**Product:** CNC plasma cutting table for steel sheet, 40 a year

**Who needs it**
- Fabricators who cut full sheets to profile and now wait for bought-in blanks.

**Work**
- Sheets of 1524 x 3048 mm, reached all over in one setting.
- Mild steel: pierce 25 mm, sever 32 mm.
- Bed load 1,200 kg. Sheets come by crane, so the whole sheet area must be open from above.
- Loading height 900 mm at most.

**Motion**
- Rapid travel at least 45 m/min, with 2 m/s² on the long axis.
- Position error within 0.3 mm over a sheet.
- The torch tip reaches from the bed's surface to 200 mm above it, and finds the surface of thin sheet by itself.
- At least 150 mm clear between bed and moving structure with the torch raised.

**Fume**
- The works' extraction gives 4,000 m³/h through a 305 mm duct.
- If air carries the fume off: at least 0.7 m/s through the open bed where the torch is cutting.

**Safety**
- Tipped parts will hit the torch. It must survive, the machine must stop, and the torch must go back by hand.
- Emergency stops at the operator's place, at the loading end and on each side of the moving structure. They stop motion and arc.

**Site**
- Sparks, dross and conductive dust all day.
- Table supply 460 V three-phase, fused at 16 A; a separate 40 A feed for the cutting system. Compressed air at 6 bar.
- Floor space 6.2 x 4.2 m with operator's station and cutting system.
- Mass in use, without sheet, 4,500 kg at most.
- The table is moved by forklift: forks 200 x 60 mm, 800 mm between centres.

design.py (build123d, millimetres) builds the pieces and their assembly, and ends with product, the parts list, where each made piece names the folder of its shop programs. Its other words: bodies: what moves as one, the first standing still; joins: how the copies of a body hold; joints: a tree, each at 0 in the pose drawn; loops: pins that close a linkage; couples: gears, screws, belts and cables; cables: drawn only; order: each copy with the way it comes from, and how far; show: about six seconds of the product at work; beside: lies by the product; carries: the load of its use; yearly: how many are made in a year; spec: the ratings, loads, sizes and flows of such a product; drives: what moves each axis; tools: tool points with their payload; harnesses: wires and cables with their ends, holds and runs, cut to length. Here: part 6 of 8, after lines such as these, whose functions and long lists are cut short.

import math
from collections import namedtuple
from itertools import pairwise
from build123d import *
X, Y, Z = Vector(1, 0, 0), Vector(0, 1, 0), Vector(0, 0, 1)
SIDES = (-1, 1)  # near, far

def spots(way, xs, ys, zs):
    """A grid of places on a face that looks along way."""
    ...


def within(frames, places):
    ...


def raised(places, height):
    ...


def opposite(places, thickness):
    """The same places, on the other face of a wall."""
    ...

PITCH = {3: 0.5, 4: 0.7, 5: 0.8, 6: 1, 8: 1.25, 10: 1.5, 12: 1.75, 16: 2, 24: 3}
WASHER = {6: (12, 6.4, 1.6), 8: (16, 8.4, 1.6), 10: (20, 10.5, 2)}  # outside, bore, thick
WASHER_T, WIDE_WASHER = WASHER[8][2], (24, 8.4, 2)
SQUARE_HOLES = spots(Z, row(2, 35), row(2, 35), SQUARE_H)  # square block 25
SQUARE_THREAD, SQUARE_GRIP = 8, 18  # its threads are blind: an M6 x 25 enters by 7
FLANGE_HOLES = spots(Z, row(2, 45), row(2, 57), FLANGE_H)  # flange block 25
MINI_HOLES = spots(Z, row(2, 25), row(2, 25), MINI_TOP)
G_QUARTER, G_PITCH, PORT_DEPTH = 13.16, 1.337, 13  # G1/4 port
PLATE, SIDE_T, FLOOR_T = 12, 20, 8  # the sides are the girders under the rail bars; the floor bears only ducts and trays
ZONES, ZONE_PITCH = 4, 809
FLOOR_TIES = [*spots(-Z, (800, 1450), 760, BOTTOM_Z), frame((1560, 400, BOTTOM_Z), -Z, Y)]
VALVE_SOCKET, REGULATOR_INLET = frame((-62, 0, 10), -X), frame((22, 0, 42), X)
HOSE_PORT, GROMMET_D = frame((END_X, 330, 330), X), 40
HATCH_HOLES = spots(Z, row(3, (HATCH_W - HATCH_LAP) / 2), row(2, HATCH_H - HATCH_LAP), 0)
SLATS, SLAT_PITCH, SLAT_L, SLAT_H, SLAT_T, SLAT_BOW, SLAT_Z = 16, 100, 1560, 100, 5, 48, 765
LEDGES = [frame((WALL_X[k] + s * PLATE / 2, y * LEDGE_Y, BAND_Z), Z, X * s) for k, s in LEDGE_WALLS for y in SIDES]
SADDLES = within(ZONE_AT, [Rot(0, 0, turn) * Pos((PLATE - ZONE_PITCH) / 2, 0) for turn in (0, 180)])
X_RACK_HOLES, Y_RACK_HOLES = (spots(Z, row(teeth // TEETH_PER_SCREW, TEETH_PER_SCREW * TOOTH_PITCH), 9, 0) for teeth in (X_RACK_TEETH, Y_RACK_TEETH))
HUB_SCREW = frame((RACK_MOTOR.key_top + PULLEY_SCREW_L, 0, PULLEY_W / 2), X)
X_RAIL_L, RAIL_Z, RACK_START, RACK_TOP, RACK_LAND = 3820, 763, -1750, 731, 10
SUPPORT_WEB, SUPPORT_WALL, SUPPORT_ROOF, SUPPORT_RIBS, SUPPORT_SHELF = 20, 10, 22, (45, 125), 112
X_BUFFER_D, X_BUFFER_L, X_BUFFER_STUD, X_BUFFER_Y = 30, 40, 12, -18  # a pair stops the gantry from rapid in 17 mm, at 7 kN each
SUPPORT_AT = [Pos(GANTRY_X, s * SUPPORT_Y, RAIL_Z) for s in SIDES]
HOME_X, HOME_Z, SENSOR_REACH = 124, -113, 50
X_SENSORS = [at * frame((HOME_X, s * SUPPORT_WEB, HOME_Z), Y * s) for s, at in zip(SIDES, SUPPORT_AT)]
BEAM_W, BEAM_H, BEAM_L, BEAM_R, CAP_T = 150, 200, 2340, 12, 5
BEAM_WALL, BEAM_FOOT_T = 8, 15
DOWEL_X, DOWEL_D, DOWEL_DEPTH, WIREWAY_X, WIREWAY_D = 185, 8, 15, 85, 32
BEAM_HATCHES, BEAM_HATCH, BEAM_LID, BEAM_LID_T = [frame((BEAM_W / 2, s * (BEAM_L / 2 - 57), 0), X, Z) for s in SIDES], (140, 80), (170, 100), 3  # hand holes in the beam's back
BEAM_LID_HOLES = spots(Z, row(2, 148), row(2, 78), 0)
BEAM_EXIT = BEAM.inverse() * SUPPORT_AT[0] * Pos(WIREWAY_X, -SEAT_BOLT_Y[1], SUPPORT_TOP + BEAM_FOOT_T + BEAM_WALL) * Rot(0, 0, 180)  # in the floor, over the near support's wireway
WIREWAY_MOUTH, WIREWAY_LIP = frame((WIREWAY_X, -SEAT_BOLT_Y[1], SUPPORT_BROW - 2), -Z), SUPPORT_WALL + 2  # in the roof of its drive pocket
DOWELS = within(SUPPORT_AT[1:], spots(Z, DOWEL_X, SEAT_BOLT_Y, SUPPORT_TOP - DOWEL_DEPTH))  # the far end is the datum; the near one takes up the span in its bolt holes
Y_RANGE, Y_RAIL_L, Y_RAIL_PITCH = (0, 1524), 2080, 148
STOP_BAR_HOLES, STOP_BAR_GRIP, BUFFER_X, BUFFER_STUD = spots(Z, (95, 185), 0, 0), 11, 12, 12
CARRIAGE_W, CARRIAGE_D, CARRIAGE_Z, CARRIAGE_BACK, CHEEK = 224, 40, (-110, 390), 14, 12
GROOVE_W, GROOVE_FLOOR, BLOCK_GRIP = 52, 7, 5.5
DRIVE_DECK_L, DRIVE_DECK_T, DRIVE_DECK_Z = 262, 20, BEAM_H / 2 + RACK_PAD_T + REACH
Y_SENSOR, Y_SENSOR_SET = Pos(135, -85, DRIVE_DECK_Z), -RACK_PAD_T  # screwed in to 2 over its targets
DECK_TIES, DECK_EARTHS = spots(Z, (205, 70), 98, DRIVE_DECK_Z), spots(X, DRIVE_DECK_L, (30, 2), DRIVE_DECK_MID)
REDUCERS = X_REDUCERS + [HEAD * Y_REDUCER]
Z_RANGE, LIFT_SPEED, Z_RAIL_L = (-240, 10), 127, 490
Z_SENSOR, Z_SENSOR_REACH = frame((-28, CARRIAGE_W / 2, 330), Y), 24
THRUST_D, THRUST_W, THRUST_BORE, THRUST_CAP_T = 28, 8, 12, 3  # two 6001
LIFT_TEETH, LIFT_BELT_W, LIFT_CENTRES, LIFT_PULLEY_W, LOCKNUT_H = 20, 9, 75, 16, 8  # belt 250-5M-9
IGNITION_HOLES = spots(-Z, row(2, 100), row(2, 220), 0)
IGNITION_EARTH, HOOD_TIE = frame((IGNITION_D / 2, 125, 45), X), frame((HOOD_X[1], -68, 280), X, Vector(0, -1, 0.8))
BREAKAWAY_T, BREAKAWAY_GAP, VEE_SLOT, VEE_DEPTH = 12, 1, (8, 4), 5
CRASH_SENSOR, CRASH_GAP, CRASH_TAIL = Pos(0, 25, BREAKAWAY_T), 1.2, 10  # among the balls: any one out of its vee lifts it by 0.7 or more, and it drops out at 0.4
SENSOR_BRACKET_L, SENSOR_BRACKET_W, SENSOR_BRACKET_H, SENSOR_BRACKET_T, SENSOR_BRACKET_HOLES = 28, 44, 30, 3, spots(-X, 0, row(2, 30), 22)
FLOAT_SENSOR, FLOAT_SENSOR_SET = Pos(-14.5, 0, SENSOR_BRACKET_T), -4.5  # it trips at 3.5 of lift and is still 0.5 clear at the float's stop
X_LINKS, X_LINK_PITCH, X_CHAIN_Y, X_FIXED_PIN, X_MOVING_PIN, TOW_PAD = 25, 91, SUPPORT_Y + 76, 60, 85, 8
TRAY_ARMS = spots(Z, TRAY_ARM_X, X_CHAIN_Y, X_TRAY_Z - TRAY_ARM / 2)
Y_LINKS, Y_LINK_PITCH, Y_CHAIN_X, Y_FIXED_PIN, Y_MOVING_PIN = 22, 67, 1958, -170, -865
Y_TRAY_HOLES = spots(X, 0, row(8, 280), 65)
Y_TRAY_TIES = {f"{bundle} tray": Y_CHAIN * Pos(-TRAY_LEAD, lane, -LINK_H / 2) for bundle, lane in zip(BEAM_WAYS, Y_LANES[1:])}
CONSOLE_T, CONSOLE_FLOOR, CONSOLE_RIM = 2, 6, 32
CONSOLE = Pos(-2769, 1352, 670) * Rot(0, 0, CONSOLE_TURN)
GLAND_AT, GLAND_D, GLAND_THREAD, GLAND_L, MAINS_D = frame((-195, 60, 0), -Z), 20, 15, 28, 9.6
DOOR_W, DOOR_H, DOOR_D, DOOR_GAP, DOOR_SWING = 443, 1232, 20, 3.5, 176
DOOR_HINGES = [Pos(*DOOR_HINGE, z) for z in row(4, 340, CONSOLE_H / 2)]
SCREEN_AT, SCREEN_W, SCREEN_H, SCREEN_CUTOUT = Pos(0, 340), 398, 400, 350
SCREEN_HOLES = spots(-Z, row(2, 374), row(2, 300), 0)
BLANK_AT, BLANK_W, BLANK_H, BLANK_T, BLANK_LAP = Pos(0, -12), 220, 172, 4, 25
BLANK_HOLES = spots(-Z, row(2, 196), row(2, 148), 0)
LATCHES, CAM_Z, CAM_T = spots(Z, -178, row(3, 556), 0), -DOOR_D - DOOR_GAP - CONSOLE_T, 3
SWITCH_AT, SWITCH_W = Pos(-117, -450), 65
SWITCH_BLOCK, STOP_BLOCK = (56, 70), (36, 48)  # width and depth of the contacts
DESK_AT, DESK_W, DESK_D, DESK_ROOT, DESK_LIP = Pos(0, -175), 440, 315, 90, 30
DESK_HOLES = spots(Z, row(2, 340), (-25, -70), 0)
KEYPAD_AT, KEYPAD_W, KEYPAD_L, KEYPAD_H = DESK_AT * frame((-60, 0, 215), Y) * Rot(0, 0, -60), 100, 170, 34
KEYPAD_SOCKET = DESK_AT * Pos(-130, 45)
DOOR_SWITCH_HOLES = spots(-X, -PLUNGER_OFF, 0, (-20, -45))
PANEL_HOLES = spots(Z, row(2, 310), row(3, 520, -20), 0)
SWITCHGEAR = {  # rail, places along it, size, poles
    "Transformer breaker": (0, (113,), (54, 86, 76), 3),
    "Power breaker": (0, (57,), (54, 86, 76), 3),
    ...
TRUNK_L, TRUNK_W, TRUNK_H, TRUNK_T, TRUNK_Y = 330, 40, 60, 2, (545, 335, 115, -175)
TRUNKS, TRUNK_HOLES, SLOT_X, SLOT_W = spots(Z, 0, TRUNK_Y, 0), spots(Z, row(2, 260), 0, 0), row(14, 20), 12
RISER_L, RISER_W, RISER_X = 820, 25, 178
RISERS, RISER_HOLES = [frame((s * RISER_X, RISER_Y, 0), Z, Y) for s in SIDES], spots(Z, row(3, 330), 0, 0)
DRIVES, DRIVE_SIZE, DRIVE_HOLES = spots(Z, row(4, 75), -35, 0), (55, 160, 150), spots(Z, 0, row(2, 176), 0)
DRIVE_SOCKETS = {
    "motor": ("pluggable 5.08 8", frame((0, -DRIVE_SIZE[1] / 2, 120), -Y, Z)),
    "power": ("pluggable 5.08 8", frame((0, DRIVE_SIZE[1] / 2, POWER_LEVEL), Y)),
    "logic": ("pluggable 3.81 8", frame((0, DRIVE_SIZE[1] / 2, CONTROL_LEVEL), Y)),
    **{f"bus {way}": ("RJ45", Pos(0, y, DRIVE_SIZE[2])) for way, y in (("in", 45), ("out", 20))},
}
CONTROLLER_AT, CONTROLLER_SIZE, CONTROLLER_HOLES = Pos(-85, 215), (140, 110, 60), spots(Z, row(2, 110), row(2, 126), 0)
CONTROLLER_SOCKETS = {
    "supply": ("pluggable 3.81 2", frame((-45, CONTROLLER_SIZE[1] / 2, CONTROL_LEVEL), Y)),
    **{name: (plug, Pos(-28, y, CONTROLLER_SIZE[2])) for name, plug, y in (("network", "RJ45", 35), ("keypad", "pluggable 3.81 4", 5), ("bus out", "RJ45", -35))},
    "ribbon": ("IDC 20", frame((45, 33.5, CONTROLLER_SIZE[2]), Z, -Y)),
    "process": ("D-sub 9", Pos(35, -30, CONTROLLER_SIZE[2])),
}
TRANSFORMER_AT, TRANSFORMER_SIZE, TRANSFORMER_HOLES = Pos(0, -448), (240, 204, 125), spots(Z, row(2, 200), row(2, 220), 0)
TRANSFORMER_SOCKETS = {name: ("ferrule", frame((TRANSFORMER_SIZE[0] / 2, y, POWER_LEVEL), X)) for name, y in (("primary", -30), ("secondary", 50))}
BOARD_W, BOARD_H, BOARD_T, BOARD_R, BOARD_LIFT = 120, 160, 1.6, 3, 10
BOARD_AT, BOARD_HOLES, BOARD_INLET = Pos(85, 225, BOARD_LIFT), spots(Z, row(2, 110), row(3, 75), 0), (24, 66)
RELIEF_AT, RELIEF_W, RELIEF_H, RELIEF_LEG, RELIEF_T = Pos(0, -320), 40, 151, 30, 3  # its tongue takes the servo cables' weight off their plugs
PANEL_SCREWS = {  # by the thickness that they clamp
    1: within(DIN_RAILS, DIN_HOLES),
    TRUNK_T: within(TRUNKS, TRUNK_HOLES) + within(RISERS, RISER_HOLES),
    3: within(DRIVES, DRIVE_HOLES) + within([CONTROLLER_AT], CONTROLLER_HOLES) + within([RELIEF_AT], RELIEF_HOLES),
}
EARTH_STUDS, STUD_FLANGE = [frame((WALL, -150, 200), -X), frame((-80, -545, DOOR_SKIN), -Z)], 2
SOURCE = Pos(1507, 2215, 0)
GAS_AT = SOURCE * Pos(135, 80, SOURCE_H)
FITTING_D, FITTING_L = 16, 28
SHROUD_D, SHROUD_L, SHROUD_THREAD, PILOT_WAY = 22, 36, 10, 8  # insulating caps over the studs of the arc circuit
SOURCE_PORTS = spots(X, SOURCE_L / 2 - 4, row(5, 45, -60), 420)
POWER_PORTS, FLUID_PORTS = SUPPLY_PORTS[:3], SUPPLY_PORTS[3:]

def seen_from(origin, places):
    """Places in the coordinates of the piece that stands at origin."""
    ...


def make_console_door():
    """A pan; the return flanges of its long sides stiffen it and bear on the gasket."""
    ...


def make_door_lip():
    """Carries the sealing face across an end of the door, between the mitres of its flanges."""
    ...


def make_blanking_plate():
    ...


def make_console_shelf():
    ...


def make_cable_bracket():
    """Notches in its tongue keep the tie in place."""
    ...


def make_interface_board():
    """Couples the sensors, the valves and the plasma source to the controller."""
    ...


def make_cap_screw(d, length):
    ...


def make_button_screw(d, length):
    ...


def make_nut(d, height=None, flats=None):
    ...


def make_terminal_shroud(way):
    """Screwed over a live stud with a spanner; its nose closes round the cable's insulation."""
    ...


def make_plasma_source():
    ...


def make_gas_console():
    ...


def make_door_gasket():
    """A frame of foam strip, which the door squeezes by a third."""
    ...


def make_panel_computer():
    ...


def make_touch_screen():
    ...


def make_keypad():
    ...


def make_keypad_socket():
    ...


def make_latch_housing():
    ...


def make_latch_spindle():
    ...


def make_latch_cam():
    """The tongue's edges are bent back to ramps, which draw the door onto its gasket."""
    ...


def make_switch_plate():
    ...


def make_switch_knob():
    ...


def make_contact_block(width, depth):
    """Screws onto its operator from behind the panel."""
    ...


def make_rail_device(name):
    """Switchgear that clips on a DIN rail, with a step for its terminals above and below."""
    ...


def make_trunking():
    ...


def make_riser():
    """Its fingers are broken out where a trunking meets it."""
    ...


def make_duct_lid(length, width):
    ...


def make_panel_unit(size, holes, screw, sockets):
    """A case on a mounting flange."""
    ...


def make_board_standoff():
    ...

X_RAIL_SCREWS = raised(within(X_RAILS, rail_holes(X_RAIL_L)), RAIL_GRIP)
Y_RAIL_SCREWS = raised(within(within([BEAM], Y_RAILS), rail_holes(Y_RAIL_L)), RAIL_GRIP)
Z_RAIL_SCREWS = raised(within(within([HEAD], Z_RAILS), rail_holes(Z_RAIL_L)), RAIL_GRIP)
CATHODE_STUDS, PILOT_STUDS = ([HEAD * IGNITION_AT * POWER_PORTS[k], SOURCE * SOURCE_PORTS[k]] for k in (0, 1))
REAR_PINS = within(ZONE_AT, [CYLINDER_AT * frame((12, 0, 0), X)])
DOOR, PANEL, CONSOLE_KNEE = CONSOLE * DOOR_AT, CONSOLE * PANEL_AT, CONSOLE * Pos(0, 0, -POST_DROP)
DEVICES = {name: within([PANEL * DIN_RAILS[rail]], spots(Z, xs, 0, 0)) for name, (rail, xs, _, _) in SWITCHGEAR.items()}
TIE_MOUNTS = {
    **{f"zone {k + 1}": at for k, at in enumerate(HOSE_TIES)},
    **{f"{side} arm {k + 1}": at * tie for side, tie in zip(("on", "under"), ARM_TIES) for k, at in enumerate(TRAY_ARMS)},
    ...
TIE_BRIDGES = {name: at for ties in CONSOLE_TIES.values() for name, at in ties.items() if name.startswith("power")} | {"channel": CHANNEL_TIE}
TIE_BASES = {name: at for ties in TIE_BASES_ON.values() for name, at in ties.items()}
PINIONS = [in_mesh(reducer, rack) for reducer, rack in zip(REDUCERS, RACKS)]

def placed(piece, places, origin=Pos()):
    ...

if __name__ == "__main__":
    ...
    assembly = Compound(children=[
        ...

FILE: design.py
        *placed(make_rail_device("Transformer breaker"), DEVICES["Transformer breaker"]),  # Transformer breaker
        *placed(make_rail_device("Power breaker"), DEVICES["Power breaker"]),  # Power breaker
        *placed(make_rail_device("Control breaker"), DEVICES["Control breaker"]),  # Control breaker
        *placed(make_rail_device("Contactor"), DEVICES["Contactor"]),  # Contactor
        *placed(make_rail_device("Safety relay"), DEVICES["Safety relay"]),  # Safety relay
        *placed(make_rail_device("Power supply"), DEVICES["Power supply"]),  # Power supply
        *placed(make_rail_device("Terminal"), DEVICES["Terminal"]),  # Terminal
        *placed(make_rail_device("Source relay"), DEVICES["Source relay"]),  # Source relay
        *placed(make_rail_device("Fuse block"), DEVICES["Fuse block"]),  # Fuse block
        *placed(make_rail_device("Distribution block"), DEVICES["Distribution block"]),  # Distribution block
        *placed(make_rail_device("Earth terminal"), DEVICES["Earth terminal"]),  # Earth terminal
        *placed(make_rail_device("Stop terminal"), DEVICES["Stop terminal"]),  # Stop terminal
        *placed(make_trunking(), TRUNKS, PANEL),  # Trunking
        *placed(make_duct_lid(TRUNK_L - 2, TRUNK_W), TRUNKS, PANEL),  # Trunking lid
        *placed(make_riser(), RISERS, PANEL),  # Riser
        *placed(make_duct_lid(RISER_L, RISER_W), RISERS, PANEL),  # Riser lid
        *placed(make_panel_unit(DRIVE_SIZE, DRIVE_HOLES, 5, DRIVE_SOCKETS), DRIVES, PANEL),  # Servo drive
        PANEL * CONTROLLER_AT * make_panel_unit(CONTROLLER_SIZE, CONTROLLER_HOLES, 5, CONTROLLER_SOCKETS),  # Motion controller-1
        PANEL * TRANSFORMER_AT * make_panel_unit(TRANSFORMER_SIZE, TRANSFORMER_HOLES, 6, TRANSFORMER_SOCKETS),  # Transformer-1
        *placed(make_cap_screw(6, 12), raised(TRANSFORMER_HOLES, 3), PANEL * TRANSFORMER_AT),  # Transformer screw
        PANEL * RELIEF_AT * make_cable_bracket(),  # Cable bracket-1
        *placed(make_button_screw(5, 8), [at for grip, holes in PANEL_SCREWS.items() for at in raised(holes, grip)], PANEL),  # Panel screw
        *placed(make_board_standoff(), BOARD_HOLES, PANEL * BOARD_AT),  # Board standoff
        PANEL * BOARD_AT * make_interface_board(),  # Interface board-1
        *placed(make_cap_screw(3, 8), raised(BOARD_HOLES, BOARD_T), PANEL * BOARD_AT),  # Board screw
        DOOR * Pos(0, 0, -DOOR_D - DOOR_GAP) * make_door_gasket(),  # Door gasket-1
        DOOR * make_console_door(),  # Console door-1
        *placed(make_door_lip(), [Rot(0, 0, turn) * Pos(0, DOOR_H / 2, -DOOR_D) for turn in (0, 180)], DOOR),  # Door lip
        DOOR * SCREEN_AT * make_panel_computer(),  # Panel computer-1
        DOOR * SCREEN_AT * make_touch_screen(),  # Touch screen-1
        DOOR * BLANK_AT * make_blanking_plate(),  # Blanking plate-1

        *placed(make_button_screw(4, 6), raised(within([SCREEN_AT], SCREEN_HOLES) + within([BLANK_AT], BLANK_HOLES), CONSOLE_T) + opposite(LATCHES, CAM_T - CAM_Z), DOOR),  # Door screw
        DOOR * DESK_AT * make_console_shelf(),  # Console shelf-1
        *placed(make_button_screw(6, 12), raised(DESK_HOLES, CONSOLE_T), DOOR * DESK_AT),  # Shelf screw
        *placed(make_nut(6), opposite(DESK_HOLES, CONSOLE_T), DOOR * DESK_AT),  # Shelf nut
        DOOR * KEYPAD_AT * make_keypad(),  # Keypad-1
        DOOR * KEYPAD_SOCKET * make_keypad_socket(),  # Keypad socket-1
        *placed(make_nut(16, 4, 19), opposite([KEYPAD_SOCKET], CONSOLE_T), DOOR),  # Socket nut
        *placed(make_latch_housing(), LATCHES, DOOR),  # Latch housing
        *placed(make_latch_spindle(), LATCHES, DOOR),  # Latch spindle
        *placed(make_latch_cam(), LATCHES, DOOR),  # Latch cam
        *placed(make_nut(16, 4, 20), opposite(LATCHES, CONSOLE_T), DOOR),  # Latch nut
        DOOR * SWITCH_AT * make_switch_plate(),  # Main switch plate-1
        DOOR * SWITCH_AT * make_switch_knob(),  # Main switch knob-1
        DOOR * SWITCH_AT * Pos(0, 0, -CONSOLE_T) * make_contact_block(*SWITCH_BLOCK),  # Main switch contacts-1
        SOURCE * make_plasma_source(),  # Plasma source-1
        GAS_AT * make_gas_console(),  # Gas console-1
        *placed(make_terminal_shroud(FITTING_D), CATHODE_STUDS),  # Cathode shroud
        *placed(make_terminal_shroud(PILOT_WAY), PILOT_STUDS),  # Pilot shroud
    ])


# ================================================================ Pieces
STEEL, SHEET, ALUMINIUM = "mild steel S235", "steel DC01", "aluminium 6061-T6"
BLACK, CHARCOAL, ANODISED = "#26272a paint", "#35363a paint", "black anodised"


def made(material, finish, *names):
    return {n: {"folder": n.lower().replace(" ", "_"), "material": material, "finish": finish} for n in names}


def standard(size, *names, finish="blackened steel"):
    return {n: {"bought": size, "finish": finish} for n in names}


def bought(what, material, finish, grams=None, threads=None):
    return {"bought": what, "material": material, "finish": finish} | ({"grams": grams} if grams else {}) | ({"threads": threads} if threads else {})


def tapped(at, d, depth, pitch=None):
    return [{"male": False, "d": d, "pitch": pitch or PITCH[d], "from": a.position, "to": b.position} for a, b in zip(at, raised(at, -depth))]


def thread(male, d, pitch, z0, z1):
    return [{"male": male, "d": d, "pitch": pitch, "from": [0, 0, z0], "to": [0, 0, z1]}]


def washer_screw(head, d, length, washer):
    across, _, t = washer
    return bought(f"{head} screw M{d}x{length}, class 8.8, with captive washer {across}, ISO 10644", "steel", "zinc steel", threads=thread(True, d, PITCH[d], 0, t - length))


SERVO = "AC servo motor 230 V 750 W 3000 rpm, frame 80, high inertia, absolute encoder"
LIFT_SERVO = "AC servo motor 230 V 200 W 3000 rpm, frame 60, absolute encoder, 24 V holding brake"
BALL_SCREW, AIR_CYLINDER = "ball screw 16 x 5 with flange nut", "air cylinder ISO 6432 25 x 100 with metal scraper and rod fork"
LATCH, COMPUTER, FILTER_FAN = "quarter-turn latch M16", "panel computer with touch screen, 24 V 45 W", "filter fan with external-rotor motor, 24 V 5 W"
MAIN_SWITCH, STOP_BUTTON = "lockable rotary main switch operator", "latching emergency stop button, 40 mm"
STOP_STATION = "enclosed latching emergency stop button, 40 mm, 2 NC, 24 V 4 A, IP65, with M12 socket"
RESET_BUTTON, DOOR_SWITCH = "flush push button 22 mm with contact block 1 NO, 24 V 4 A", "plunger door switch, two contacts, 24 V 4 A"
SHROUD_SEATS = [[t | {"male": True} for t in tapped(ports[:2], FITTING_D, -SHROUD_THREAD, 1.5)] for ports in (POWER_PORTS, SOURCE_PORTS)]

PIECES = {
    **made(STEEL, BLACK, "Floor plate", "Side plate", "Front plate", "Rear plate", "Bulkhead", "Deck wall", "Ledge", "Exhaust spigot", "Fork pocket"),
    **made(STEEL, BLACK, "Foot channel", "Middle foot channel", "Foot boss", "Tray arm", "X tray", "Y tray", "Duct", "Damper flap", "Flap lug", "Dross tray"),
    **made(STEEL, BLACK, "Foot web", "Middle foot web", "Plenum hatch", "Duct eave", "Duct saddle"),
    **made(STEEL, CHARCOAL, "Rail bar near", "Rail bar far", "Rim bar", "Beam tube", "Beam cap", "Rail pad", "Rack pad", "Beam foot"),
    **made(STEEL, CHARCOAL, "Tow bracket", "Lead arm", "Ignition bracket", "Bracket cheek", "Sensor bracket", "Beam lid", "Entry plate"),
    **made(STEEL, BLACK, "Root flange", "Console arm", "Console post", "Post flange", "Console floor", "Panel boss"),
    **made(STEEL, "#8f8d86 paint", "Parking deck"),
    **made(STEEL, "steel", "Slat", "Inner comb", "Outer comb", "Frame end"),
    **made(STEEL, "zinc steel", "Cover standoff"),
    **made(STEEL, "blackened steel", "Foot pad", "Bearing spacer", "End washer", "Bearing cap", "Stop sleeve", "Sensor target", "Buffer post"),
    **made("alloy steel 42CrMo4", "blackened steel", "Breakaway plate"),
    **made("structural steel S355", "#e8d530 paint", "Stop bar"),
    **made(SHEET, CHARCOAL, "Drive cover near", "Drive cover far", "Hood", "Hood side", "Hood apron", "Hood back", "Console shelf"),
    **made(SHEET, BLACK, "Console shell", "Console roof", "Console frame", "Console door"),
    **made(STEEL, CHARCOAL, "Blanking plate"),
    **made("galvanised steel DX51D", "zinc steel", "Backplate"),
    **made("steel C45", CHARCOAL, "X rack"),
    **made("steel C45", "steel", "Y rack"),
    **made("alloy steel 42CrMo4", "steel", "Pinion shaft"),
    **made("cast iron", CHARCOAL, "End support near", "End support far"),
    **made("aluminium A356", "aluminium", "Reducer housing"),
    **made(ALUMINIUM, "aluminium", "Slide plate", "Motor plate", "Nut housing"),
    **made(ALUMINIUM, ANODISED, "Carriage", "Drive deck", "Top plate", "Float body", "Torch clamp"),
    **made("PA12", "black plastic", "Belt guard"),
    **made("rubber CR", "black rubber", "Hatch gasket", "Entry seal"),
    **made("FR4", "green plastic", "Interface board"),
    **made(STEEL, "steel", "Contact boss", "Contact pad"),
    **made("galvanised steel DX51D", "zinc steel", "Reducer guard near", "Reducer guard far"),
    **made(SHEET, BLACK, "Door lip", "Button box"),
    **made("galvanised steel DX51D", "zinc steel", "Cable bracket"),
    **standard("ISO4762 M3x8", "Float block screw", "Board screw"),
    **standard("ISO4762 M3x12", "Float rail screw"),
    **standard("ISO4762 M4x12", "Bearing cap screw", "Sensor bracket screw", "Guard screw"),
    **standard("ISO4762 M5x20", "Ball nut screw", "Lifter servo screw"),
    **standard("ISO4762 M6x12", "Ignition screw", "Transformer screw"),
    **standard("ISO4762 M6x16", "End screw", "Servo screw"),
    **standard("ISO4762 M6x10", "Clevis screw"),
    **standard("ISO4762 M6x20", "Tow screw", "Nut housing screw", "Lead arm screw", "Clamp screw", "Bracket screw"),
    **standard("ISO4762 M6x25", "Rail screw", "Rack screw", "Top plate screw", "Square block screw"),
    **standard("ISO4762 M6x30", "Air unit screw"),
    **standard("ISO4762 M6x40", "Pinch screw"),
    **standard("ISO4762 M6x60", "Carrier screw"),
    **standard("ISO4762 M8x12", "Home target", "Limit target"),
    **standard("ISO4762 M8x16", "Flange block screw", "Backplate screw"),
    **standard("ISO4762 M10x20", "Stop bar screw"),
    **standard("ISO4762 M8x25", "Drive deck screw"),
    **standard("ISO4762 M16x45", "Stop screw"),
    **standard("ISO4762 M10x16", "Console screw"),
    **standard("ISO4762 M10x35", "Beam screw"),
    **standard("ISO4762 M12x30", "Root screw"),
    **standard("ISO7380 M4x6", "Door screw"),
    **standard("ISO7380 M4x12", "Wall screw"),
    **standard("ISO7380 M5x8", "Panel screw", finish="zinc steel"),
    **standard("ISO7380 M5x10", "Tether screw", finish="zinc steel"),
    **standard("ISO7380 M5x12", "Reducer guard screw", finish="zinc steel"),
    **standard("ISO7380 M6x10", "Lid screw"),
    **standard("ISO7380 M6x12", "Cover screw", "Tray screw", "Shelf screw", finish="zinc steel"),
    **standard("ISO7380 M6x16", "Hood screw", "Hatch screw", "Station screw"),
    **standard("ISO7380 M10x20", "Plug screw"),
    **standard("ISO4017 M24x130", "Levelling screw"),
    **standard("ISO4017 M10x25", "Work stud", finish="zinc steel"),
    **standard("ISO4017 M6x12", "Earth screw", finish="zinc steel"),
    **standard("ISO4032 M6", "Earth nut", finish="zinc steel"),
    **standard("ISO4026 M4x4", "Pulley set screw", "Hub set screw"),
    **standard("ISO4026 M6x25", "Standoff stud", "Post stud"),
    **standard("ISO4026 M8x16", "Mesh screw"),
    **standard("ISO7089 M10", "Work washer", finish="zinc steel"),
    **standard("CLINCH M4", "Wall nut", finish="zinc steel"),
    **standard("CLINCH M6", "Carrier nut", finish="zinc steel"),
    **standard("ISO4032 M5", "Lifter servo nut"),
    **standard("ISO4032 M6", "Clip nut", "Bracket nut", "Shelf nut"),
    **standard("ISO4032 M24", "Levelling nut"),
    **standard("ISO4035 M12x1", "Home sensor nut", finish="zinc steel"),
    **standard("ISO4035 M8x1", "Torch sensor nut", finish="zinc steel"),
    "Beam dowel": bought("pull dowel ISO 8735 8 x 30, tapped M5", "steel", "steel"),
    **standard("DIN6799 7", "Pin clip"),
    **standard("BEARING 6004", "Pinion bearing outer", "Pinion bearing inner", finish="steel"),
    **standard("BEARING 6001", "Screw bearing outer", "Screw bearing inner", finish="steel"),
    **standard("MAGNET 25x8", "Magnet", finish="nickel"),
    **standard("BALL 10", "Locating ball", finish="steel"),
    **{f"{axis} rail": bought(f"profile rail 25 x {length}", "bearing steel 100Cr6", "steel") for axis, length in zip("XYZ", (X_RAIL_L, Y_RAIL_L, Z_RAIL_L))},
    **{f"{axis} rail strip": bought(f"clip-in rail cover strip 25 x {length}", "stainless spring steel 301", "stainless steel") for axis, length in zip("XYZ", (X_RAIL_L, Y_RAIL_L, Z_RAIL_L))},
    "Square block": bought("linear guide ball block 25, square, with wipers", "steel", "steel", 510, tapped(SQUARE_HOLES, 6, SQUARE_THREAD)),
    "Flange block": bought("linear guide ball block 25, flanged, with wipers", "steel", "steel", 590, tapped(FLANGE_HOLES, 8, 12)),
    "Float rail": bought("miniature profile rail 15 x 110", "stainless steel 420", "steel"),
    "Float block": bought("miniature linear guide ball block 15, long", "steel", "steel", 90, tapped(MINI_HOLES, 3, 5)),
    "Servo case": bought(SERVO, "aluminium", "black paint", 3200),
    "Servo shaft": bought(SERVO, "steel", "steel"),
    "Lifter servo case": bought(LIFT_SERVO, "aluminium", "black paint", 1400),
    "Lifter servo shaft": bought(LIFT_SERVO, "steel", "steel"),
    "Large pulley": bought("timing pulley 80-5M-15, bore 20 keyed", "aluminium", "aluminium"),
    "Small pulley": bought("timing pulley 24-5M-15, bore 19 keyed", "steel", "blackened steel", threads=tapped(raised([HUB_SCREW], 1), 4, 4.7)),
    "Screw pulley": bought("timing pulley 20-5M-9, bore 10", "aluminium", "aluminium", threads=tapped(spots(X, 14, 0, LIFT_PULLEY_W / 2), 4, 9)),
    "Lifter motor pulley": bought("timing pulley 20-5M-9, bore 14 keyed", "aluminium", "aluminium", threads=tapped(spots(X, 14, 0, LIFT_PULLEY_W / 2), 4, 4.7)),
    "Reducer belt": bought("steel-corded urethane timing belt 500-5M-15", "rubber PU", "black rubber"),
    "Lifter belt": bought("steel-corded urethane timing belt 250-5M-9", "rubber PU", "black rubber"),
    "Pulley key": bought("parallel key DIN 6885 A 6 x 6 x 22", "steel C45", "steel"),
    "Bearing circlip": bought("internal circlip DIN 472 42 x 1.75", "spring steel", "blackened steel") | {"flexible": True},
    "Ball screw": bought(BALL_SCREW, "steel", "steel", threads=thread(True, THRUST_BORE, 1, 0, LOCKNUT_H)),
    "Ball nut": bought(BALL_SCREW, "steel", "steel"),
    "Bearing locknut": bought("bearing locknut M12 x 1", "steel", "blackened steel", threads=thread(False, THRUST_BORE, 1, 0, LOCKNUT_H)),
    "X buffer": bought("urethane buffer 30 x 40 with M8 stud, 90 Shore A", "rubber PU", "black rubber", threads=thread(True, 8, PITCH[8], 0, -X_BUFFER_STUD)),
    "Y buffer": bought("urethane buffer 20 x 60 with M6 stud", "rubber PU", "black rubber", threads=thread(True, 6, 1, 0, -BUFFER_STUD)),
    "Z buffer": bought("urethane buffer 20 x 20 with M6 stud", "rubber PU", "black rubber", threads=thread(True, 6, 1, 0, -GROOVE_FLOOR)),
    "Z buffer ring": bought("urethane buffer ring 28 x 17 x 19", "rubber PU", "black rubber"),
    "Home sensor": bought("inductive sensor M12, flush, range 4 mm, 24 V PNP, with plug", "brass", "nickel", 45, thread(True, 12, 1, 15, -SENSOR_REACH)),
    "Torch sensor": bought("inductive sensor M8, flush, range 3 mm, 24 V PNP, with plug", "brass", "nickel", 20, thread(True, 8, 1, 28, -BREAKAWAY_T)),
    "Crash sensor": bought("short inductive sensor M8, flush, range 1.5 mm, 24 V PNP, with robot cable", "brass", "nickel", 8, thread(True, 8, 1, CRASH_TAIL - 5, -BREAKAWAY_T)),
    "Long carrier link": bought(f"enclosed energy chain link 120 x 50 with two dividers, pitch {X_LINK_PITCH}", "PA6-GF30", "#303134 plastic"),
    "Carrier link": bought(f"enclosed energy chain link 104 x 50, pitch {Y_LINK_PITCH}", "PA6-GF30", "#303134 plastic"),
    "Wide carrier fixed end": bought("energy chain end bracket 120 x 50 with pegs", "PA6-GF30", "#303134 plastic"),
    "Wide carrier moving end": bought("energy chain end bracket 120 x 50 with holes", "PA6-GF30", "#303134 plastic"),
    "Carrier fixed end": bought("energy chain end bracket 104 x 50 with pegs", "PA6-GF30", "#303134 plastic"),
    "Carrier moving end": bought("energy chain end bracket 104 x 50 with holes", "PA6-GF30", "#303134 plastic"),
    "Tie mount": bought("cable tie mount with M6 stud", "PA6", "black plastic", threads=thread(True, 6, 1, 0, -10)),
    "Tie base": bought("self-adhesive cable tie base", "PA6", "black plastic"),
    "Tie bridge": bought("weld-on cable tie bridge", STEEL, BLACK),
    "Earth washer": bought("toothed lock washer DIN 6798 A M6", "spring steel", "zinc steel"),
    "Earth stud": bought("flanged weld stud M6 x 12", "steel", "copper", threads=thread(True, 6, 1, STUD_FLANGE, 14)),
    "Board standoff": bought("hexagon standoff M3 x 10, male and female", "brass", "nickel", threads=thread(True, 3, 0.5, -BOARD_LIFT, -BOARD_LIFT - 6) + thread(False, 3, 0.5, 0, -8)),
    "Conduit clip": bought("hinged conduit clip 50 with M6 stud", "PA6", "black plastic", threads=thread(True, 6, 1, 0, -12)),
    "Duct screw": washer_screw("socket cap", 8, 16, WIDE_WASHER),
    "Motor plate screw": washer_screw("socket cap", 6, 20, WASHER[6]),
    "Reducer screw": washer_screw("socket cap", 8, 30, WASHER[8]),
    "Contact screw": washer_screw("hexagon head", 10, 35, WASHER[10]),
    "Hinge pin": bought("knurled hinge pin 6 x 64", "stainless steel 304", "stainless steel"),
    "Hinge fork": bought("outer leaf of a weld-on barrel hinge 12 x 64", "stainless steel 304", "stainless steel"),
    "Hinge knuckle": bought("inner leaf of a weld-on barrel hinge 12 x 64", "stainless steel 304", "stainless steel"),
    "Cylinder barrel": bought(AIR_CYLINDER, "aluminium", "aluminium", 260),
    "Cylinder rod": bought(AIR_CYLINDER, "steel", "chrome", 170),
    "Clevis foot": bought("clevis foot for a 25 mm cylinder", "steel", "zinc steel"),
    "Clevis pin": bought("grooved clevis pin 8 x 27", "steel", "zinc steel"),
    "Fork pin": bought("grooved clevis pin 10 x 23", "steel", "zinc steel"),
    "Valve island": bought("valve island, four 5/2 solenoid valves 24 V 2 W", "aluminium", "aluminium", 750),
    "Filter regulator": bought("filter regulator G1/4 with gauge and lockable dump valve", "aluminium", "aluminium", 450, tapped([REGULATOR_INLET], G_QUARTER, PORT_DEPTH, G_PITCH)),
    **{f"{place} grommet": bought(f"grommet {GROMMET_D} x {wall}", "rubber EPDM", "black rubber") for place, wall in (("Hose", PLATE), ("Support", SUPPORT_WALL))},
    **{f"{place} grommet": bought(f"split strain-relief grommet {GROMMET_D} x {wall}, two ways", "rubber EPDM", "black rubber") for place, wall in (("Beam", BEAM_WALL), ("Entry", BEAM_LID_T))},
    "Wireway grommet": bought(f"grommet {WIREWAY_D} x {WIREWAY_LIP}", "rubber EPDM", "black rubber"),
    "Outlet grommet": bought("oval grommet 200 x 66 x 5", "rubber EPDM", "black rubber"),
    "Torch sleeve": bought("torch mounting sleeve 2 inch with lead receptacle", "phenolic laminate", "#2c2d31 plastic", 600, thread(False, 44, 1.5, 152, 170)),
    "Torch body": bought("liquid-cooled plasma machine torch 130 A", "stainless steel 304", "#55565a paint", 1000, thread(True, 44, 1.5, 152, 170) + thread(True, 48, 1.5, 70, 85) + thread(True, 34, 1, 55, 70) + thread(False, 10, 1, 55, 66)),
    "Coolant tube": bought("torch coolant tube", "brass", "brass"),
    "Electrode": bought("plasma electrode 130 A with hafnium insert", "copper", "copper", threads=thread(True, 10, 1, 55, 64)),
    "Swirl ring": bought("plasma swirl ring 130 A", "ceramic", "white plastic"),
    "Nozzle": bought("plasma nozzle 130 A", "copper", "copper"),
    "Nozzle cap": bought("nozzle retaining cap", "brass", "brass", threads=thread(False, 34, 1, 53, 68)),
    "Shield": bought("plasma shield 130 A", "copper", "copper"),
    "Shield cap": bought("shield retaining cap with ohmic contact", "brass", "brass", threads=thread(False, 48, 1.5, 68, 84)),
    "Ignition console": bought("plasma ignition console 130 A", "steel", CHARCOAL, 9000, tapped([*IGNITION_HOLES, IGNITION_EARTH], 6, 12) + tapped(FLUID_PORTS, G_QUARTER, PORT_DEPTH, G_PITCH) + SHROUD_SEATS[0]),
    **{f"{lead} shroud": bought(f"insulating terminal shroud M16, 1000 V, for {size} mm2", "PA6", "black plastic", threads=thread(False, FITTING_D, 1.5, 0, SHROUD_THREAD)) for lead, size in (("Cathode", 70), ("Pilot", 6))},
    "Hose nipple": bought("hose union G1/4", "brass", "brass", threads=thread(True, G_QUARTER, G_PITCH, 0, 3 - PORT_DEPTH)),
    "Plasma source": bought("plasma power source 130 A, 460 V three-phase, with coolant pump, mains contactor and remote on/off", "steel", CHARCOAL, 317500, SHROUD_SEATS[1]),
    "Gas console": bought("automatic gas console 8 bar", "steel", CHARCOAL, 19000),
    "Door gasket": bought("foam door seal 5 x 5", "foam", "black rubber"),
    "Panel computer": bought(COMPUTER, "aluminium", "#c3c4c6 paint", 5500, tapped(SCREEN_HOLES, 4, 6)),
    "Touch screen": bought(COMPUTER, "glass", "#8e9092 plastic"),
    "Keypad": bought("handheld keypad 24 V 2 W", "ABS", "#8b8c90 plastic", 450),
    "Keypad socket": bought("M12 panel socket, 4 pins", "brass", "nickel", threads=thread(True, 16, 1.5, 0, -14)),
    "Socket nut": bought("lock nut M16 x 1.5", "brass", "nickel", threads=thread(False, 16, 1.5, 0, 4)),
    "Latch housing": bought(LATCH, "zinc", "chrome", threads=thread(True, 16, 1, 0, CAM_Z + 0.2)),
    "Latch spindle": bought(LATCH, "zinc", "chrome", threads=thread(False, 4, 0.7, CAM_Z - CAM_T, CAM_Z + 6)),
    "Latch nut": bought("latch nut M16 x 1", "steel", "zinc steel", threads=thread(False, 16, 1, 0, 4)),
    "Latch cam": bought("latch cam 26", "steel", "zinc steel"),
    "Main switch plate": bought(MAIN_SWITCH, "PA6", "#9a9b98 plastic", threads=thread(True, 22, 1, 0, -16)),
    "Main switch knob": bought(MAIN_SWITCH, "PA6", "black plastic"),
    "Main switch contacts": bought("three-pole disconnector 600 V 25 A", "PA6", "grey plastic", 180, thread(False, 22, 1, 0, -16)),
    "Stop button collar": bought(STOP_BUTTON, "PA6", "yellow plastic", threads=thread(True, 22, 1, 0, -16)),
    "Stop button head": bought(STOP_BUTTON, "PA6", "red plastic"),
    "Stop button contacts": bought("contact block 2 NC, 24 V 4 A", "PA6", "grey plastic", 40, thread(False, 22, 1, 0, -16)),
    "Stop station": bought(STOP_STATION, "aluminium", "yellow paint", 320),
    "Stop station head": bought(STOP_STATION, "PA6", "red plastic"),
    "Reset button collar": bought(RESET_BUTTON, "PA6", "black plastic", threads=thread(True, 22, 1, 0, -16)),
    "Reset button head": bought(RESET_BUTTON, "PA6", "blue plastic"),
    "Reset button contacts": bought(RESET_BUTTON, "PA6", "grey plastic", 30, thread(False, 22, 1, 0, -16)),
    "Door switch": bought(DOOR_SWITCH, "PA6", "red plastic", 80, tapped(DOOR_SWITCH_HOLES, 4, 12)),
    "Door switch plunger": bought(DOOR_SWITCH, "PA6", "black plastic"),
    "Cable gland": bought("cable gland M20 x 1.5 with strain relief", "PA6", "black plastic", threads=thread(True, GLAND_D, 1.5, 0, -GLAND_THREAD)),
    "Gland nut": bought("lock nut M20 x 1.5", "PA6", "black plastic", threads=thread(False, GLAND_D, 1.5, 0, 6)),
    "Filter fan": bought(FILTER_FAN, "ABS", "black plastic", 430),
    "Fan impeller": bought(FILTER_FAN, "PBT-GF30", "black plastic"),
    "Outlet filter": bought("outlet filter 125", "ABS", "black plastic", 120),
    "DIN rail": bought("DIN rail 35 x 7.5 x 330", "steel", "zinc steel"),
    "Trunking": bought("slotted wiring duct 40 x 60 x 330", "PVC", "grey plastic"),
    "Riser": bought("wiring duct 25 x 60 x 820", "PVC", "grey plastic"),
    "Trunking lid": bought("clip-on duct lid 40", "PVC", "grey plastic"),
    "Riser lid": bought("clip-on duct lid 25", "PVC", "grey plastic"),
    "Servo drive": bought("servo drive 230 V 750 W with safe torque off", "PC-ABS V0", "#3b3f46 plastic", 1300),
    "Motion controller": bought("four-axis motion controller with height control, 24 V 15 W", "steel", "grey paint", 1200),
    "Transformer": bought("enclosed three-phase transformer 460/230 V 2.5 kVA", "steel", "grey paint", 24000),
    "Transformer breaker": bought("three-pole transformer protection breaker 480 V 4 A, thermal trip set to 3.2, DIN rail clip", "PA6", "white plastic", 360),
    "Power breaker": bought("three-pole circuit breaker 230 V 6 A, DIN rail clip", "PA6", "white plastic", 360),
    "Control breaker": bought("two-pole circuit breaker 230 V 6 A, DIN rail clip", "PA6", "white plastic", 240),
    "Contactor": bought("contactor 18 A with mirror contact, coil 24 V, DIN rail clip", "PA6", "grey plastic", 480),
    "Safety relay": bought("safety relay 24 V with instant and delayed outputs, DIN rail clip", "PA6", "yellow plastic", 200),
    "Power supply": bought("power supply 230 V to 24 V 10 A, DIN rail clip", "aluminium", "aluminium", 900),
    "Terminal": bought("four-pole mains terminal block 6 mm2, DIN rail clip", "PA6", "grey plastic", 90),
    "Source relay": bought("relay module with force-guided contacts, 2 NO in series and 1 NC, 6 A, coil 24 V, DIN rail clip", "PA6", "red plastic", 90),
    "Fuse block": bought("24 V distribution block with six blade fuses of 4, 2, 4, 2, 1 and 2 A, DIN rail clip", "PA6", "black plastic", 120),
    "Distribution block": bought("one-potential distribution terminal block, 8 ways, DIN rail clip", "PA6", "blue plastic", 110),
    "Earth terminal": bought("earth terminal block 6 mm2, 8 ways, DIN rail clip", "PA6", "green plastic", 150),
    "Stop terminal": bought("eight-pole terminal block 2.5 mm2, four clamps a pole, DIN rail clip", "PA6", "grey plastic", 90),
}
SENSOR_THREADS = {
    "End support near": tapped(seen_from(SUPPORT_AT[0], X_SENSORS[:1]), 12, SUPPORT_WEB, 1),
    "End support far": tapped(seen_from(SUPPORT_AT[1], X_SENSORS[1:]), 12, SUPPORT_WEB, 1),
    "Drive deck": tapped([Y_SENSOR], 12, DRIVE_DECK_T, 1),
    "Carriage": tapped([Z_SENSOR], 12, CHEEK, 1),
    "Sensor bracket": tapped([FLOAT_SENSOR], 8, SENSOR_BRACKET_T, 1),
    "Breakaway plate": tapped([CRASH_SENSOR], 8, BREAKAWAY_T, 1),
}
PIECES |= {name: PIECES[name] | {"threads": threads} for name, threads in SENSOR_THREADS.items()}


# ================================================================ Order of assembly
def copies(name, count, after=0):
    return [f"{name}-{after + k + 1}" for k in range(count)]


def put(names, way, travel=120):
    return {"put": [names] if isinstance(names, str) else names, "from": way, "travel": travel}


def each(names, way, travel=120):
    return [put(n, way, travel) for n in names]


def group(name, steps, way, travel):
    return [{"group": name, "steps": steps}, put(f"@{name}", way, travel)]


def named(steps):
    """All the copies that these steps put."""
    return [n for s in steps for n in (named(s["steps"]) if "group" in s else s["put"]) if not n.startswith("@")]


def mount(name):
    """The copy that stands at this place for a cable tie."""
    kind, places = next(pair for pair in (("Tie mount", TIE_MOUNTS), ("Tie base", TIE_BASES), ("Tie bridge", TIE_BRIDGES)) if name in pair[1])
    return f"{kind}-{list(places).index(name) + 1}"


def axis_of(place):
    return Plane(place).z_dir


def reducer_steps(k):
    n, out, rail = k + 1, axis_of(REDUCERS[k]), Plane(REDUCERS[k]).x_dir
    rings = lambda j: [f"Pinion bearing outer-{2 * k + j}", f"Pinion bearing inner-{2 * k + j}"]
    motor = [
        put(f"Motor plate-{n}", out),
        put([f"Servo case-{n}", f"Servo shaft-{n}"], out),
        put(copies("Servo screw", 4, 4 * k), out, 200),
        put(f"Small pulley-{n}", -out),
        put(f"Hub set screw-{n}", rail),
    ]
    steps = [
        put(f"Reducer housing-{n}", out),
        *[put(clip, out * s) for clip, s in zip(copies("Bearing circlip", 2, 2 * k), SIDES)],
        put(rings(1), -out),
        put(f"Bearing spacer-{n}", out),
        put(rings(2), out),
        put(f"Pinion shaft-{n}", -out, 200),
        put(f"Pulley key-{n}", Plane(PINIONS[k]).x_dir, 40),
        *each([f"Large pulley-{n}", f"End washer-{n}", f"End screw-{n}"], out),
        *group(f"motor {n}", motor, out, 120),
        {"put": [f"Reducer belt-{n}"], "in_place": "wound"},
        put(copies("Motor plate screw", 4, 4 * k), out, 200),
    ]
    return [*each([f"Home sensor-{n}", f"Home sensor nut-{n}"], out, 300), *group(f"reducer {n}", steps, out, 400), put(copies("Reducer screw", 4, 4 * k), out, 300)]


def duct_steps(k):
    n = k + 1
    steps = [
        put(f"Duct-{n}", Z),
        put(copies("Hinge fork", 2, 2 * k), -Y),
        put(copies("Duct eave", 2, 2 * k), Z),
        {"group": f"flap {n}", "steps": [put(f"Damper flap-{n}", Z), put(f"Flap lug-{n}", Y), put(copies("Hinge knuckle", 2, 2 * k), Z)]},
        {"put": [f"@flap {n}"], "path": [Y * -18, Z * -15, Y * -150]},
        *[put(pin, X * s, 200) for pin, s in zip(copies("Hinge pin", 2, 2 * k), SIDES)],
        put(f"Clevis foot-{n}", X, 500),
        put(copies("Clevis screw", 2, 2 * k), -Y, 60),
        {"put": [f"Cylinder barrel-{n}", f"Cylinder rod-{n}"], "path": [[0, 0, -60], [500, 0, 0]]},
        put([f"Clevis pin-{n}", f"Fork pin-{n}"], X, 500),
        put(copies("Pin clip", 2, 2 * k), -Plane(REAR_PINS[k]).x_dir, 30),
    ]
    fastening = [{"put": copies("Duct screw", 4, 4 * k)[j::2], "path": [Z * 30, Y * s * 60, Z * 700]} for j, s in enumerate(SIDES)]
    return [*group(f"duct {n}", steps, Z, 700), *fastening]


def carrier_end(k, kind):
    return f"{('Wide carrier', 'Carrier')[k]} {kind} end-1"


def carrier_steps(k, links, tow):
    return [
        put(carrier_end(k, "fixed"), Z, 100),
        put(copies("Carrier screw", 4, 8 * k), Z, 100),
        put(carrier_end(k, "moving"), tow, 100),
        put(copies("Carrier screw", 4, 8 * k + 4), tow, 100),
        *[{"put": [link], "in_place": "opened"} for link in links],
    ]


WALLS = ["Front plate-1", *copies("Bulkhead", ZONES - 1), "Deck wall-1", "Rear plate-1"]
RAIL_BARS, FOOT_CHANNELS = ["Rail bar near-1", "Rail bar far-1"], [*copies("Foot channel", 2), "Middle foot channel-1"]
FOOT_WEBS = copies("Foot web", 4) + copies("Middle foot web", 2)
X_LINK_COPIES, Y_LINK_COPIES = copies("Long carrier link", X_LINKS), copies("Carrier link", Y_LINKS)
ON_DIN_RAILS = sorted((rail, x * SIDES[rail], copy) for name, (rail, xs, _, _) in SWITCHGEAR.items() for x, copy in zip(xs, copies(name, len(xs))))
UPPER_DEVICES, LOWER_DEVICES = ([copy for rail, _, copy in ON_DIN_RAILS if rail == k] for k in (0, 1))
DUCTS, DUCT_LIDS = (copies(f"Trunking{part}", len(TRUNKS)) + copies(f"Riser{part}", 2) for part in ("", " lid"))
FRONT, LEFT = axis_of(DOOR), -Plane(CONSOLE).x_dir

BASE_STEPS = [
    put("Floor plate-1", Z),
    put(WALLS, Z, 700),
    *[put(f"Side plate-{k + 1}", Y * s, 200) for k, s in enumerate(SIDES)],
    put(RAIL_BARS, Z, 300),
    put(copies("Ledge", len(LEDGES)), Z, 300),
    put(copies("Duct saddle", len(SADDLES)), Z, 700),
    put([*copies("Contact pad", 2), "Contact pad-5"], X),
    put(copies("Contact pad", 2, 2), -X),
    put(copies("Rim bar", 2), Z),
    put("Exhaust spigot-1", X),
    put("Parking deck-1", Z),
    put(copies("Fork pocket", 2), -Z),
    *[step for k, name in enumerate(FOOT_CHANNELS) for step in group(f"cross channel {k + 1}", each([name, copies("Foot boss", 2, 2 * k), FOOT_WEBS[2 * k : 2 * k + 2]], Z), -Z, 120)],
    put(mount("channel"), -Z),
    put(copies("Tray arm", 3), Y, 300),
    *group("x tray", [put("X tray-1", Z), put(copies("Carrier nut", 4), -Z)], Y, 300),
    put(copies("Levelling nut", 6), -Z),
    put(copies("Levelling screw", 6), -Z, 150),
    put(copies("Foot pad", 6), -Z),
    put(["Work washer-1", "Valve island-1", "Filter regulator-1", "Hose grommet-1", "Hatch gasket-1"], X, 200),
    put(["Work stud-1", *copies("Air unit screw", 4)], X),
    put(copies("Tie mount", ZONES), Z, 700),
    put(copies("Tie mount", len(TRAY_ARMS), ZONES), Z),
    {"put": copies("Tie mount", len(TRAY_ARMS), ZONES + len(TRAY_ARMS)), "path": [Z * -20, Y * 300]},
    put(copies("Tie mount", len(FLOOR_TIES), ZONES + 2 * len(TRAY_ARMS)), -Z),
    *each([[mount("front 1"), mount("front 2"), mount("front 3"), "Earth washer-1"], "Earth screw-1"], -X),
    *each([["Stop station-1", "Stop station head-1"], copies("Station screw", 2)], -X),
    *[step for k in range(ZONES) for step in duct_steps(k)],
    *each(["Plenum hatch-1", copies("Hatch screw", len(HATCH_HOLES))], X),
]


def slat_frame_steps(n):
    k, out = 2 * n, X * SIDES[n]
    weldment = [put(f"Frame end-{k + 1}", Z), put(copies("Inner comb", 2, k) + copies("Outer comb", 2, k), Z), put(f"Frame end-{k + 2}", X), put(copies("Contact boss", 2, k), out)]
    return [*group(f"slat frame {n + 1}", weldment, Z, 250), put(copies("Contact screw", 2, k), -out)]


BED_STEPS = [*slat_frame_steps(0), *slat_frame_steps(1), put(copies("Dross tray", 2 * ZONES), Z, 700), put(copies("Slat", 2 * SLATS), Z, 200)]


def way_steps(k):
    out, screws = Y * SIDES[k], len(X_RAIL_SCREWS) // 2
    return [
        put(f"X rail-{k + 1}", out),
        put(copies("Rail screw", screws, k * screws), out),
        put(f"X rail strip-{k + 1}", X, X_RAIL_L + 100),
        put(f"X rack-{k + 1}", out),
        put(copies("Rack screw", len(X_RACK_HOLES), k * len(X_RACK_HOLES)), out),
        put(copies("Stop sleeve", 2, 2 * k), out),
        put([*copies("Stop screw", 2, 2 * k), f"Home target-{k + 1}", f"Plug screw-{k + 1}"], out),
    ]


def support_steps(k, hand):
    out = Y * SIDES[k]
    return [
        put(copies("Square block", 2, 2 * k), X, 500),
        *group(f"{hand} support", [put(f"End support {hand}-1", out), *[put(buffer, X * s) for buffer, s in zip(copies("X buffer", 2, 2 * k), SIDES)]], out, 200),
        put(copies("Square block screw", 8, 8 * k), out, 200),
        *reducer_steps(k),
        put(f"Mesh screw-{k + 1}", -Z, 60),
    ]


def cover_steps(k, hand):
    out = Y * SIDES[k]
    cover = [put(f"Drive cover {hand}-1", out), put([f"Stop button collar-{k + 2}", f"Stop button head-{k + 2}"], X), put(f"Stop button contacts-{k + 2}", -X, 60)]
    return [*each([copies("Standoff stud", 4, 4 * k), copies("Cover standoff", 4, 4 * k)], out, 350), *group(f"{hand} cover", cover, out, 250), put(copies("Cover screw", 4, 4 * k), out)]


BEAM_WELDMENT = [put("Beam tube-1", Z), put(copies("Rail pad", 2), -X), put("Rack pad-1", Z), put(copies("Beam foot", 2), -Z), put("Beam cap-1", -Y), put("Beam cap-2", Y)]

GANTRY_STEPS = [
    *support_steps(0, "near"),
    *support_steps(1, "far"),
    *group("beam", BEAM_WELDMENT, Z, 200),
    *[{"put": [screw], "path": [[0, 0, -40], [0, 120 * way, 0]]} for screw, way in zip(copies("Beam screw", 4), (1, -1, -1, 1))],
    put(copies("Beam screw", 4, 4) + copies("Beam dowel", len(DOWELS)), Z, 300),
    put(copies("Y rail", 2), -X),
    put(copies("Rail screw", len(Y_RAIL_SCREWS), len(X_RAIL_SCREWS)), -X),
    put(copies("Y rail strip", 2), -Y, Y_RAIL_L + 200),
    put("Y rack-1", Z),
    put([*copies("Rack screw", len(Y_RACK_HOLES), 2 * len(X_RACK_HOLES)), "Home target-3", "Limit target-2"], Z),
    {"put": ["Beam grommet-1"], "path": [Z * -BEAM_EXIT.position.Z, Y * (BEAM_HATCHES[0].position - BEAM_EXIT.position).Y, X * BEAM_W]},
    {"put": ["Wireway grommet-1"], "path": [Z * -20, Y * -200]},
    *group("y tray", [put("Y tray-1", Z), put(copies("Carrier nut", 4, 4), -Z)], X, 200),
    put(["Beam lid-1", "Entry plate-1", "Support grommet-1", "Earth washer-2"], X, 200),
    put([*copies("Lid screw", 2 * len(BEAM_LID_HOLES)), "Entry grommet-1"], X),
    put([*copies("Tray screw", len(Y_TRAY_HOLES)), "Earth screw-2"], X, 300),
    put([*copies("Conduit clip", 2), *map(mount, Y_TRAY_TIES)], Z),
    put(copies("Clip nut", 2), -Z),
]
Y_STOP_STEPS = [
    *[step for n, s in zip((1, 2), SIDES) for step in group(f"y stop {n}", each([f"{name}-{n}" for name in ("Stop bar", "Post stud", "Buffer post", "Y buffer")], Y * -s), Z, 120)],
    put(copies("Stop bar screw", 4), Z),
]
COVER_STEPS = cover_steps(0, "near") + cover_steps(1, "far")
LIFT_DRIVE = [
    put("Top plate-1", Z),
    *[put([f"Screw bearing outer-{n}", f"Screw bearing inner-{n}"], Z) for n in (1, 2)],
    put("Bearing cap-1", Z),
    put(copies("Bearing cap screw", 4), Z),
    put("Z buffer ring-1", -Z),
    *group("ball screw", [put(["Ball screw-1", "Ball nut-1"], Z), put("Nut housing-1", -Z, 350), put(copies("Ball nut screw", 6), Z, 200)], -Z, 120),
    *each(["Bearing locknut-1", "Screw pulley-1"], Z),
    put("Pulley set screw-1", X),
    put(["Lifter servo case-1", "Lifter servo shaft-1"], -Z, 500),
    put(copies("Lifter servo screw", 4), -Z, 500),
    put([*copies("Lifter servo nut", 4), "Lifter motor pulley-1"], Z),
    put("Pulley set screw-2", X),
    {"put": ["Lifter belt-1"], "in_place": "wound"},
]
CARRIAGE_STEPS = [
    put(copies("Flange block", 4), -Y, 700),
    put("Carriage-1", -X),
    put(copies("Flange block screw", 16), -X),
    put("Drive deck-1", X),
    put([*copies("Drive deck screw", 4), "Z buffer-1"], -X),
    *reducer_steps(2),
    *[{"put": [f"Reducer guard {hand}-1"], "path": [Y * s * 5, Z * 400]} for hand, s in zip(("near", "far"), SIDES)],
    put(copies("Reducer guard screw", 4), Z),
    put(["Tow bracket-1", *copies("Earth washer", 2, 2)], X),
    put(copies("Earth screw", 2, 2), X),
    put([*copies("Tie base", len(DECK_TIES)), mount("guard top")], Z),
    put(mount("guard side"), Y),
    put(copies("Tow screw", 2), X, 250),
    put("Conduit clip-3", Z),
    put("Clip nut-3", -Z),
    put(copies("Z rail", 2), -X),
    put(copies("Rail screw", len(Z_RAIL_SCREWS), len(X_RAIL_SCREWS) + len(Y_RAIL_SCREWS)), -X),
    put(copies("Z rail strip", 2), Z, 600),
    put(copies("Flange block", 4, 4), Z, 400),
    *each(["Home sensor-4", "Home sensor nut-4", mount("cheek")], Y),
    *group("lifter drive", LIFT_DRIVE, Z, 500),
    put([*copies("Top plate screw", 4), "Belt guard-1"], Z),
    put(copies("Guard screw", 2), Z),
]
LIFTER_STEPS = [
    put("Slide plate-1", -X),
    put(copies("Flange block screw", 16, 16) + copies("Nut housing screw", 4), -X),
    put([*copies("Float rail", 2), "Sensor bracket-1", mount("slide")], -X),
    put(copies("Float rail screw", 6) + copies("Sensor bracket screw", 2), -X),
    *each(["Torch sensor-1", "Torch sensor nut-1"], Z, 200),
    put("Lead arm-1", -Y),
    put(copies("Lead arm screw", 2), -Y),
]
TORCH = [put("Torch body-1", Z), *each(["Coolant tube-1", "Electrode-1", "Swirl ring-1", "Nozzle-1", "Nozzle cap-1", "Shield-1", "Shield cap-1"], -Z)]
BREAKAWAY = [put("Breakaway plate-1", Z), put("Torch clamp-1", -X), put(copies("Clamp screw", 4), X), *each(["Crash sensor-1", "Torch sensor nut-2"], -X, 160)]
FLOAT_STEPS = [
    put(copies("Float block", 2), -Z, 150),
    *group("float body", [put("Float body-1", Z), put("Sensor target-1", Z), put("Sensor target-2", -X)], -X, 120),
    put(copies("Float block screw", 8) + copies("Magnet", 4) + copies("Locating ball", 3), -X),
    *group("breakaway", BREAKAWAY, -X, 120),
    put(copies("Tether screw", 2), -Y),
    put("Torch sleeve-1", Z, 200),
    put(copies("Pinch screw", 2), -Y),
    *group("torch", TORCH, -Z, 100),
]
BRACKET = [put("Ignition bracket-1", Z), put("Bracket cheek-1", -X), put("Bracket cheek-2", X)]
HOOD = [put("Hood-1", Z), put("Hood side-1", -Z), put("Hood apron-1", -X), put("Hood back-1", X), *group("bracket", BRACKET, -Y, 120), put(copies("Bracket screw", 2), -Y, 400), put(copies("Bracket nut", 2), Y, 40)]
HOOD_STEPS = [
    *group("hood", HOOD, Z, 600),
    put(copies("Hood screw", 2) + copies("Bracket screw", 2, 2), -Y, 400),
    put(copies("Hood screw", 2, 2), Y),
    put("Ignition console-1", Z, 400),
    put(copies("Ignition screw", 4), -Z, 40),
    *each([[mount("hood"), "Earth washer-5", "Cathode shroud-1", "Pilot shroud-1", *copies("Hose nipple", len(FLUID_PORTS))], "Earth screw-5"], X),
]
CONSOLE_ARM = [put("Console arm-1", Z), put("Root flange-1", X), put("Console post-1", Z), put("Post flange-1", Z)]
DOOR_FORKS, DOOR_KNUCKLES, DOOR_PINS = (copies(f"Hinge {part}", len(DOOR_HINGES), 2 * ZONES) for part in ("fork", "knuckle", "pin"))
CABINET = [
    put("Console shell-1", Z),
    put(copies("Panel boss", len(PANEL_HOLES)), FRONT, 400),
    put(["Earth stud-1", *copies("Tie bridge", 2), "Button box-1"], LEFT),
    put("Console floor-1", -Z),
    put("Console roof-1", Z),
    put("Console frame-1", FRONT),
]
BACKPLATE = [
    put("Backplate-1", FRONT),
    put([*copies("DIN rail", 2), *copies("Servo drive", 4), "Motion controller-1", "Transformer-1", "Cable bracket-1", *copies("Board standoff", len(BOARD_HOLES))], FRONT, 200),
    *each(UPPER_DEVICES, LEFT, 400),
    *each(LOWER_DEVICES, -LEFT, 400),
    put([*DUCTS, "Interface board-1"], FRONT, 200),
    put(copies("Panel screw", sum(map(len, PANEL_SCREWS.values()))) + copies("Transformer screw", 4) + copies("Board screw", len(BOARD_HOLES)), FRONT, 200),
]
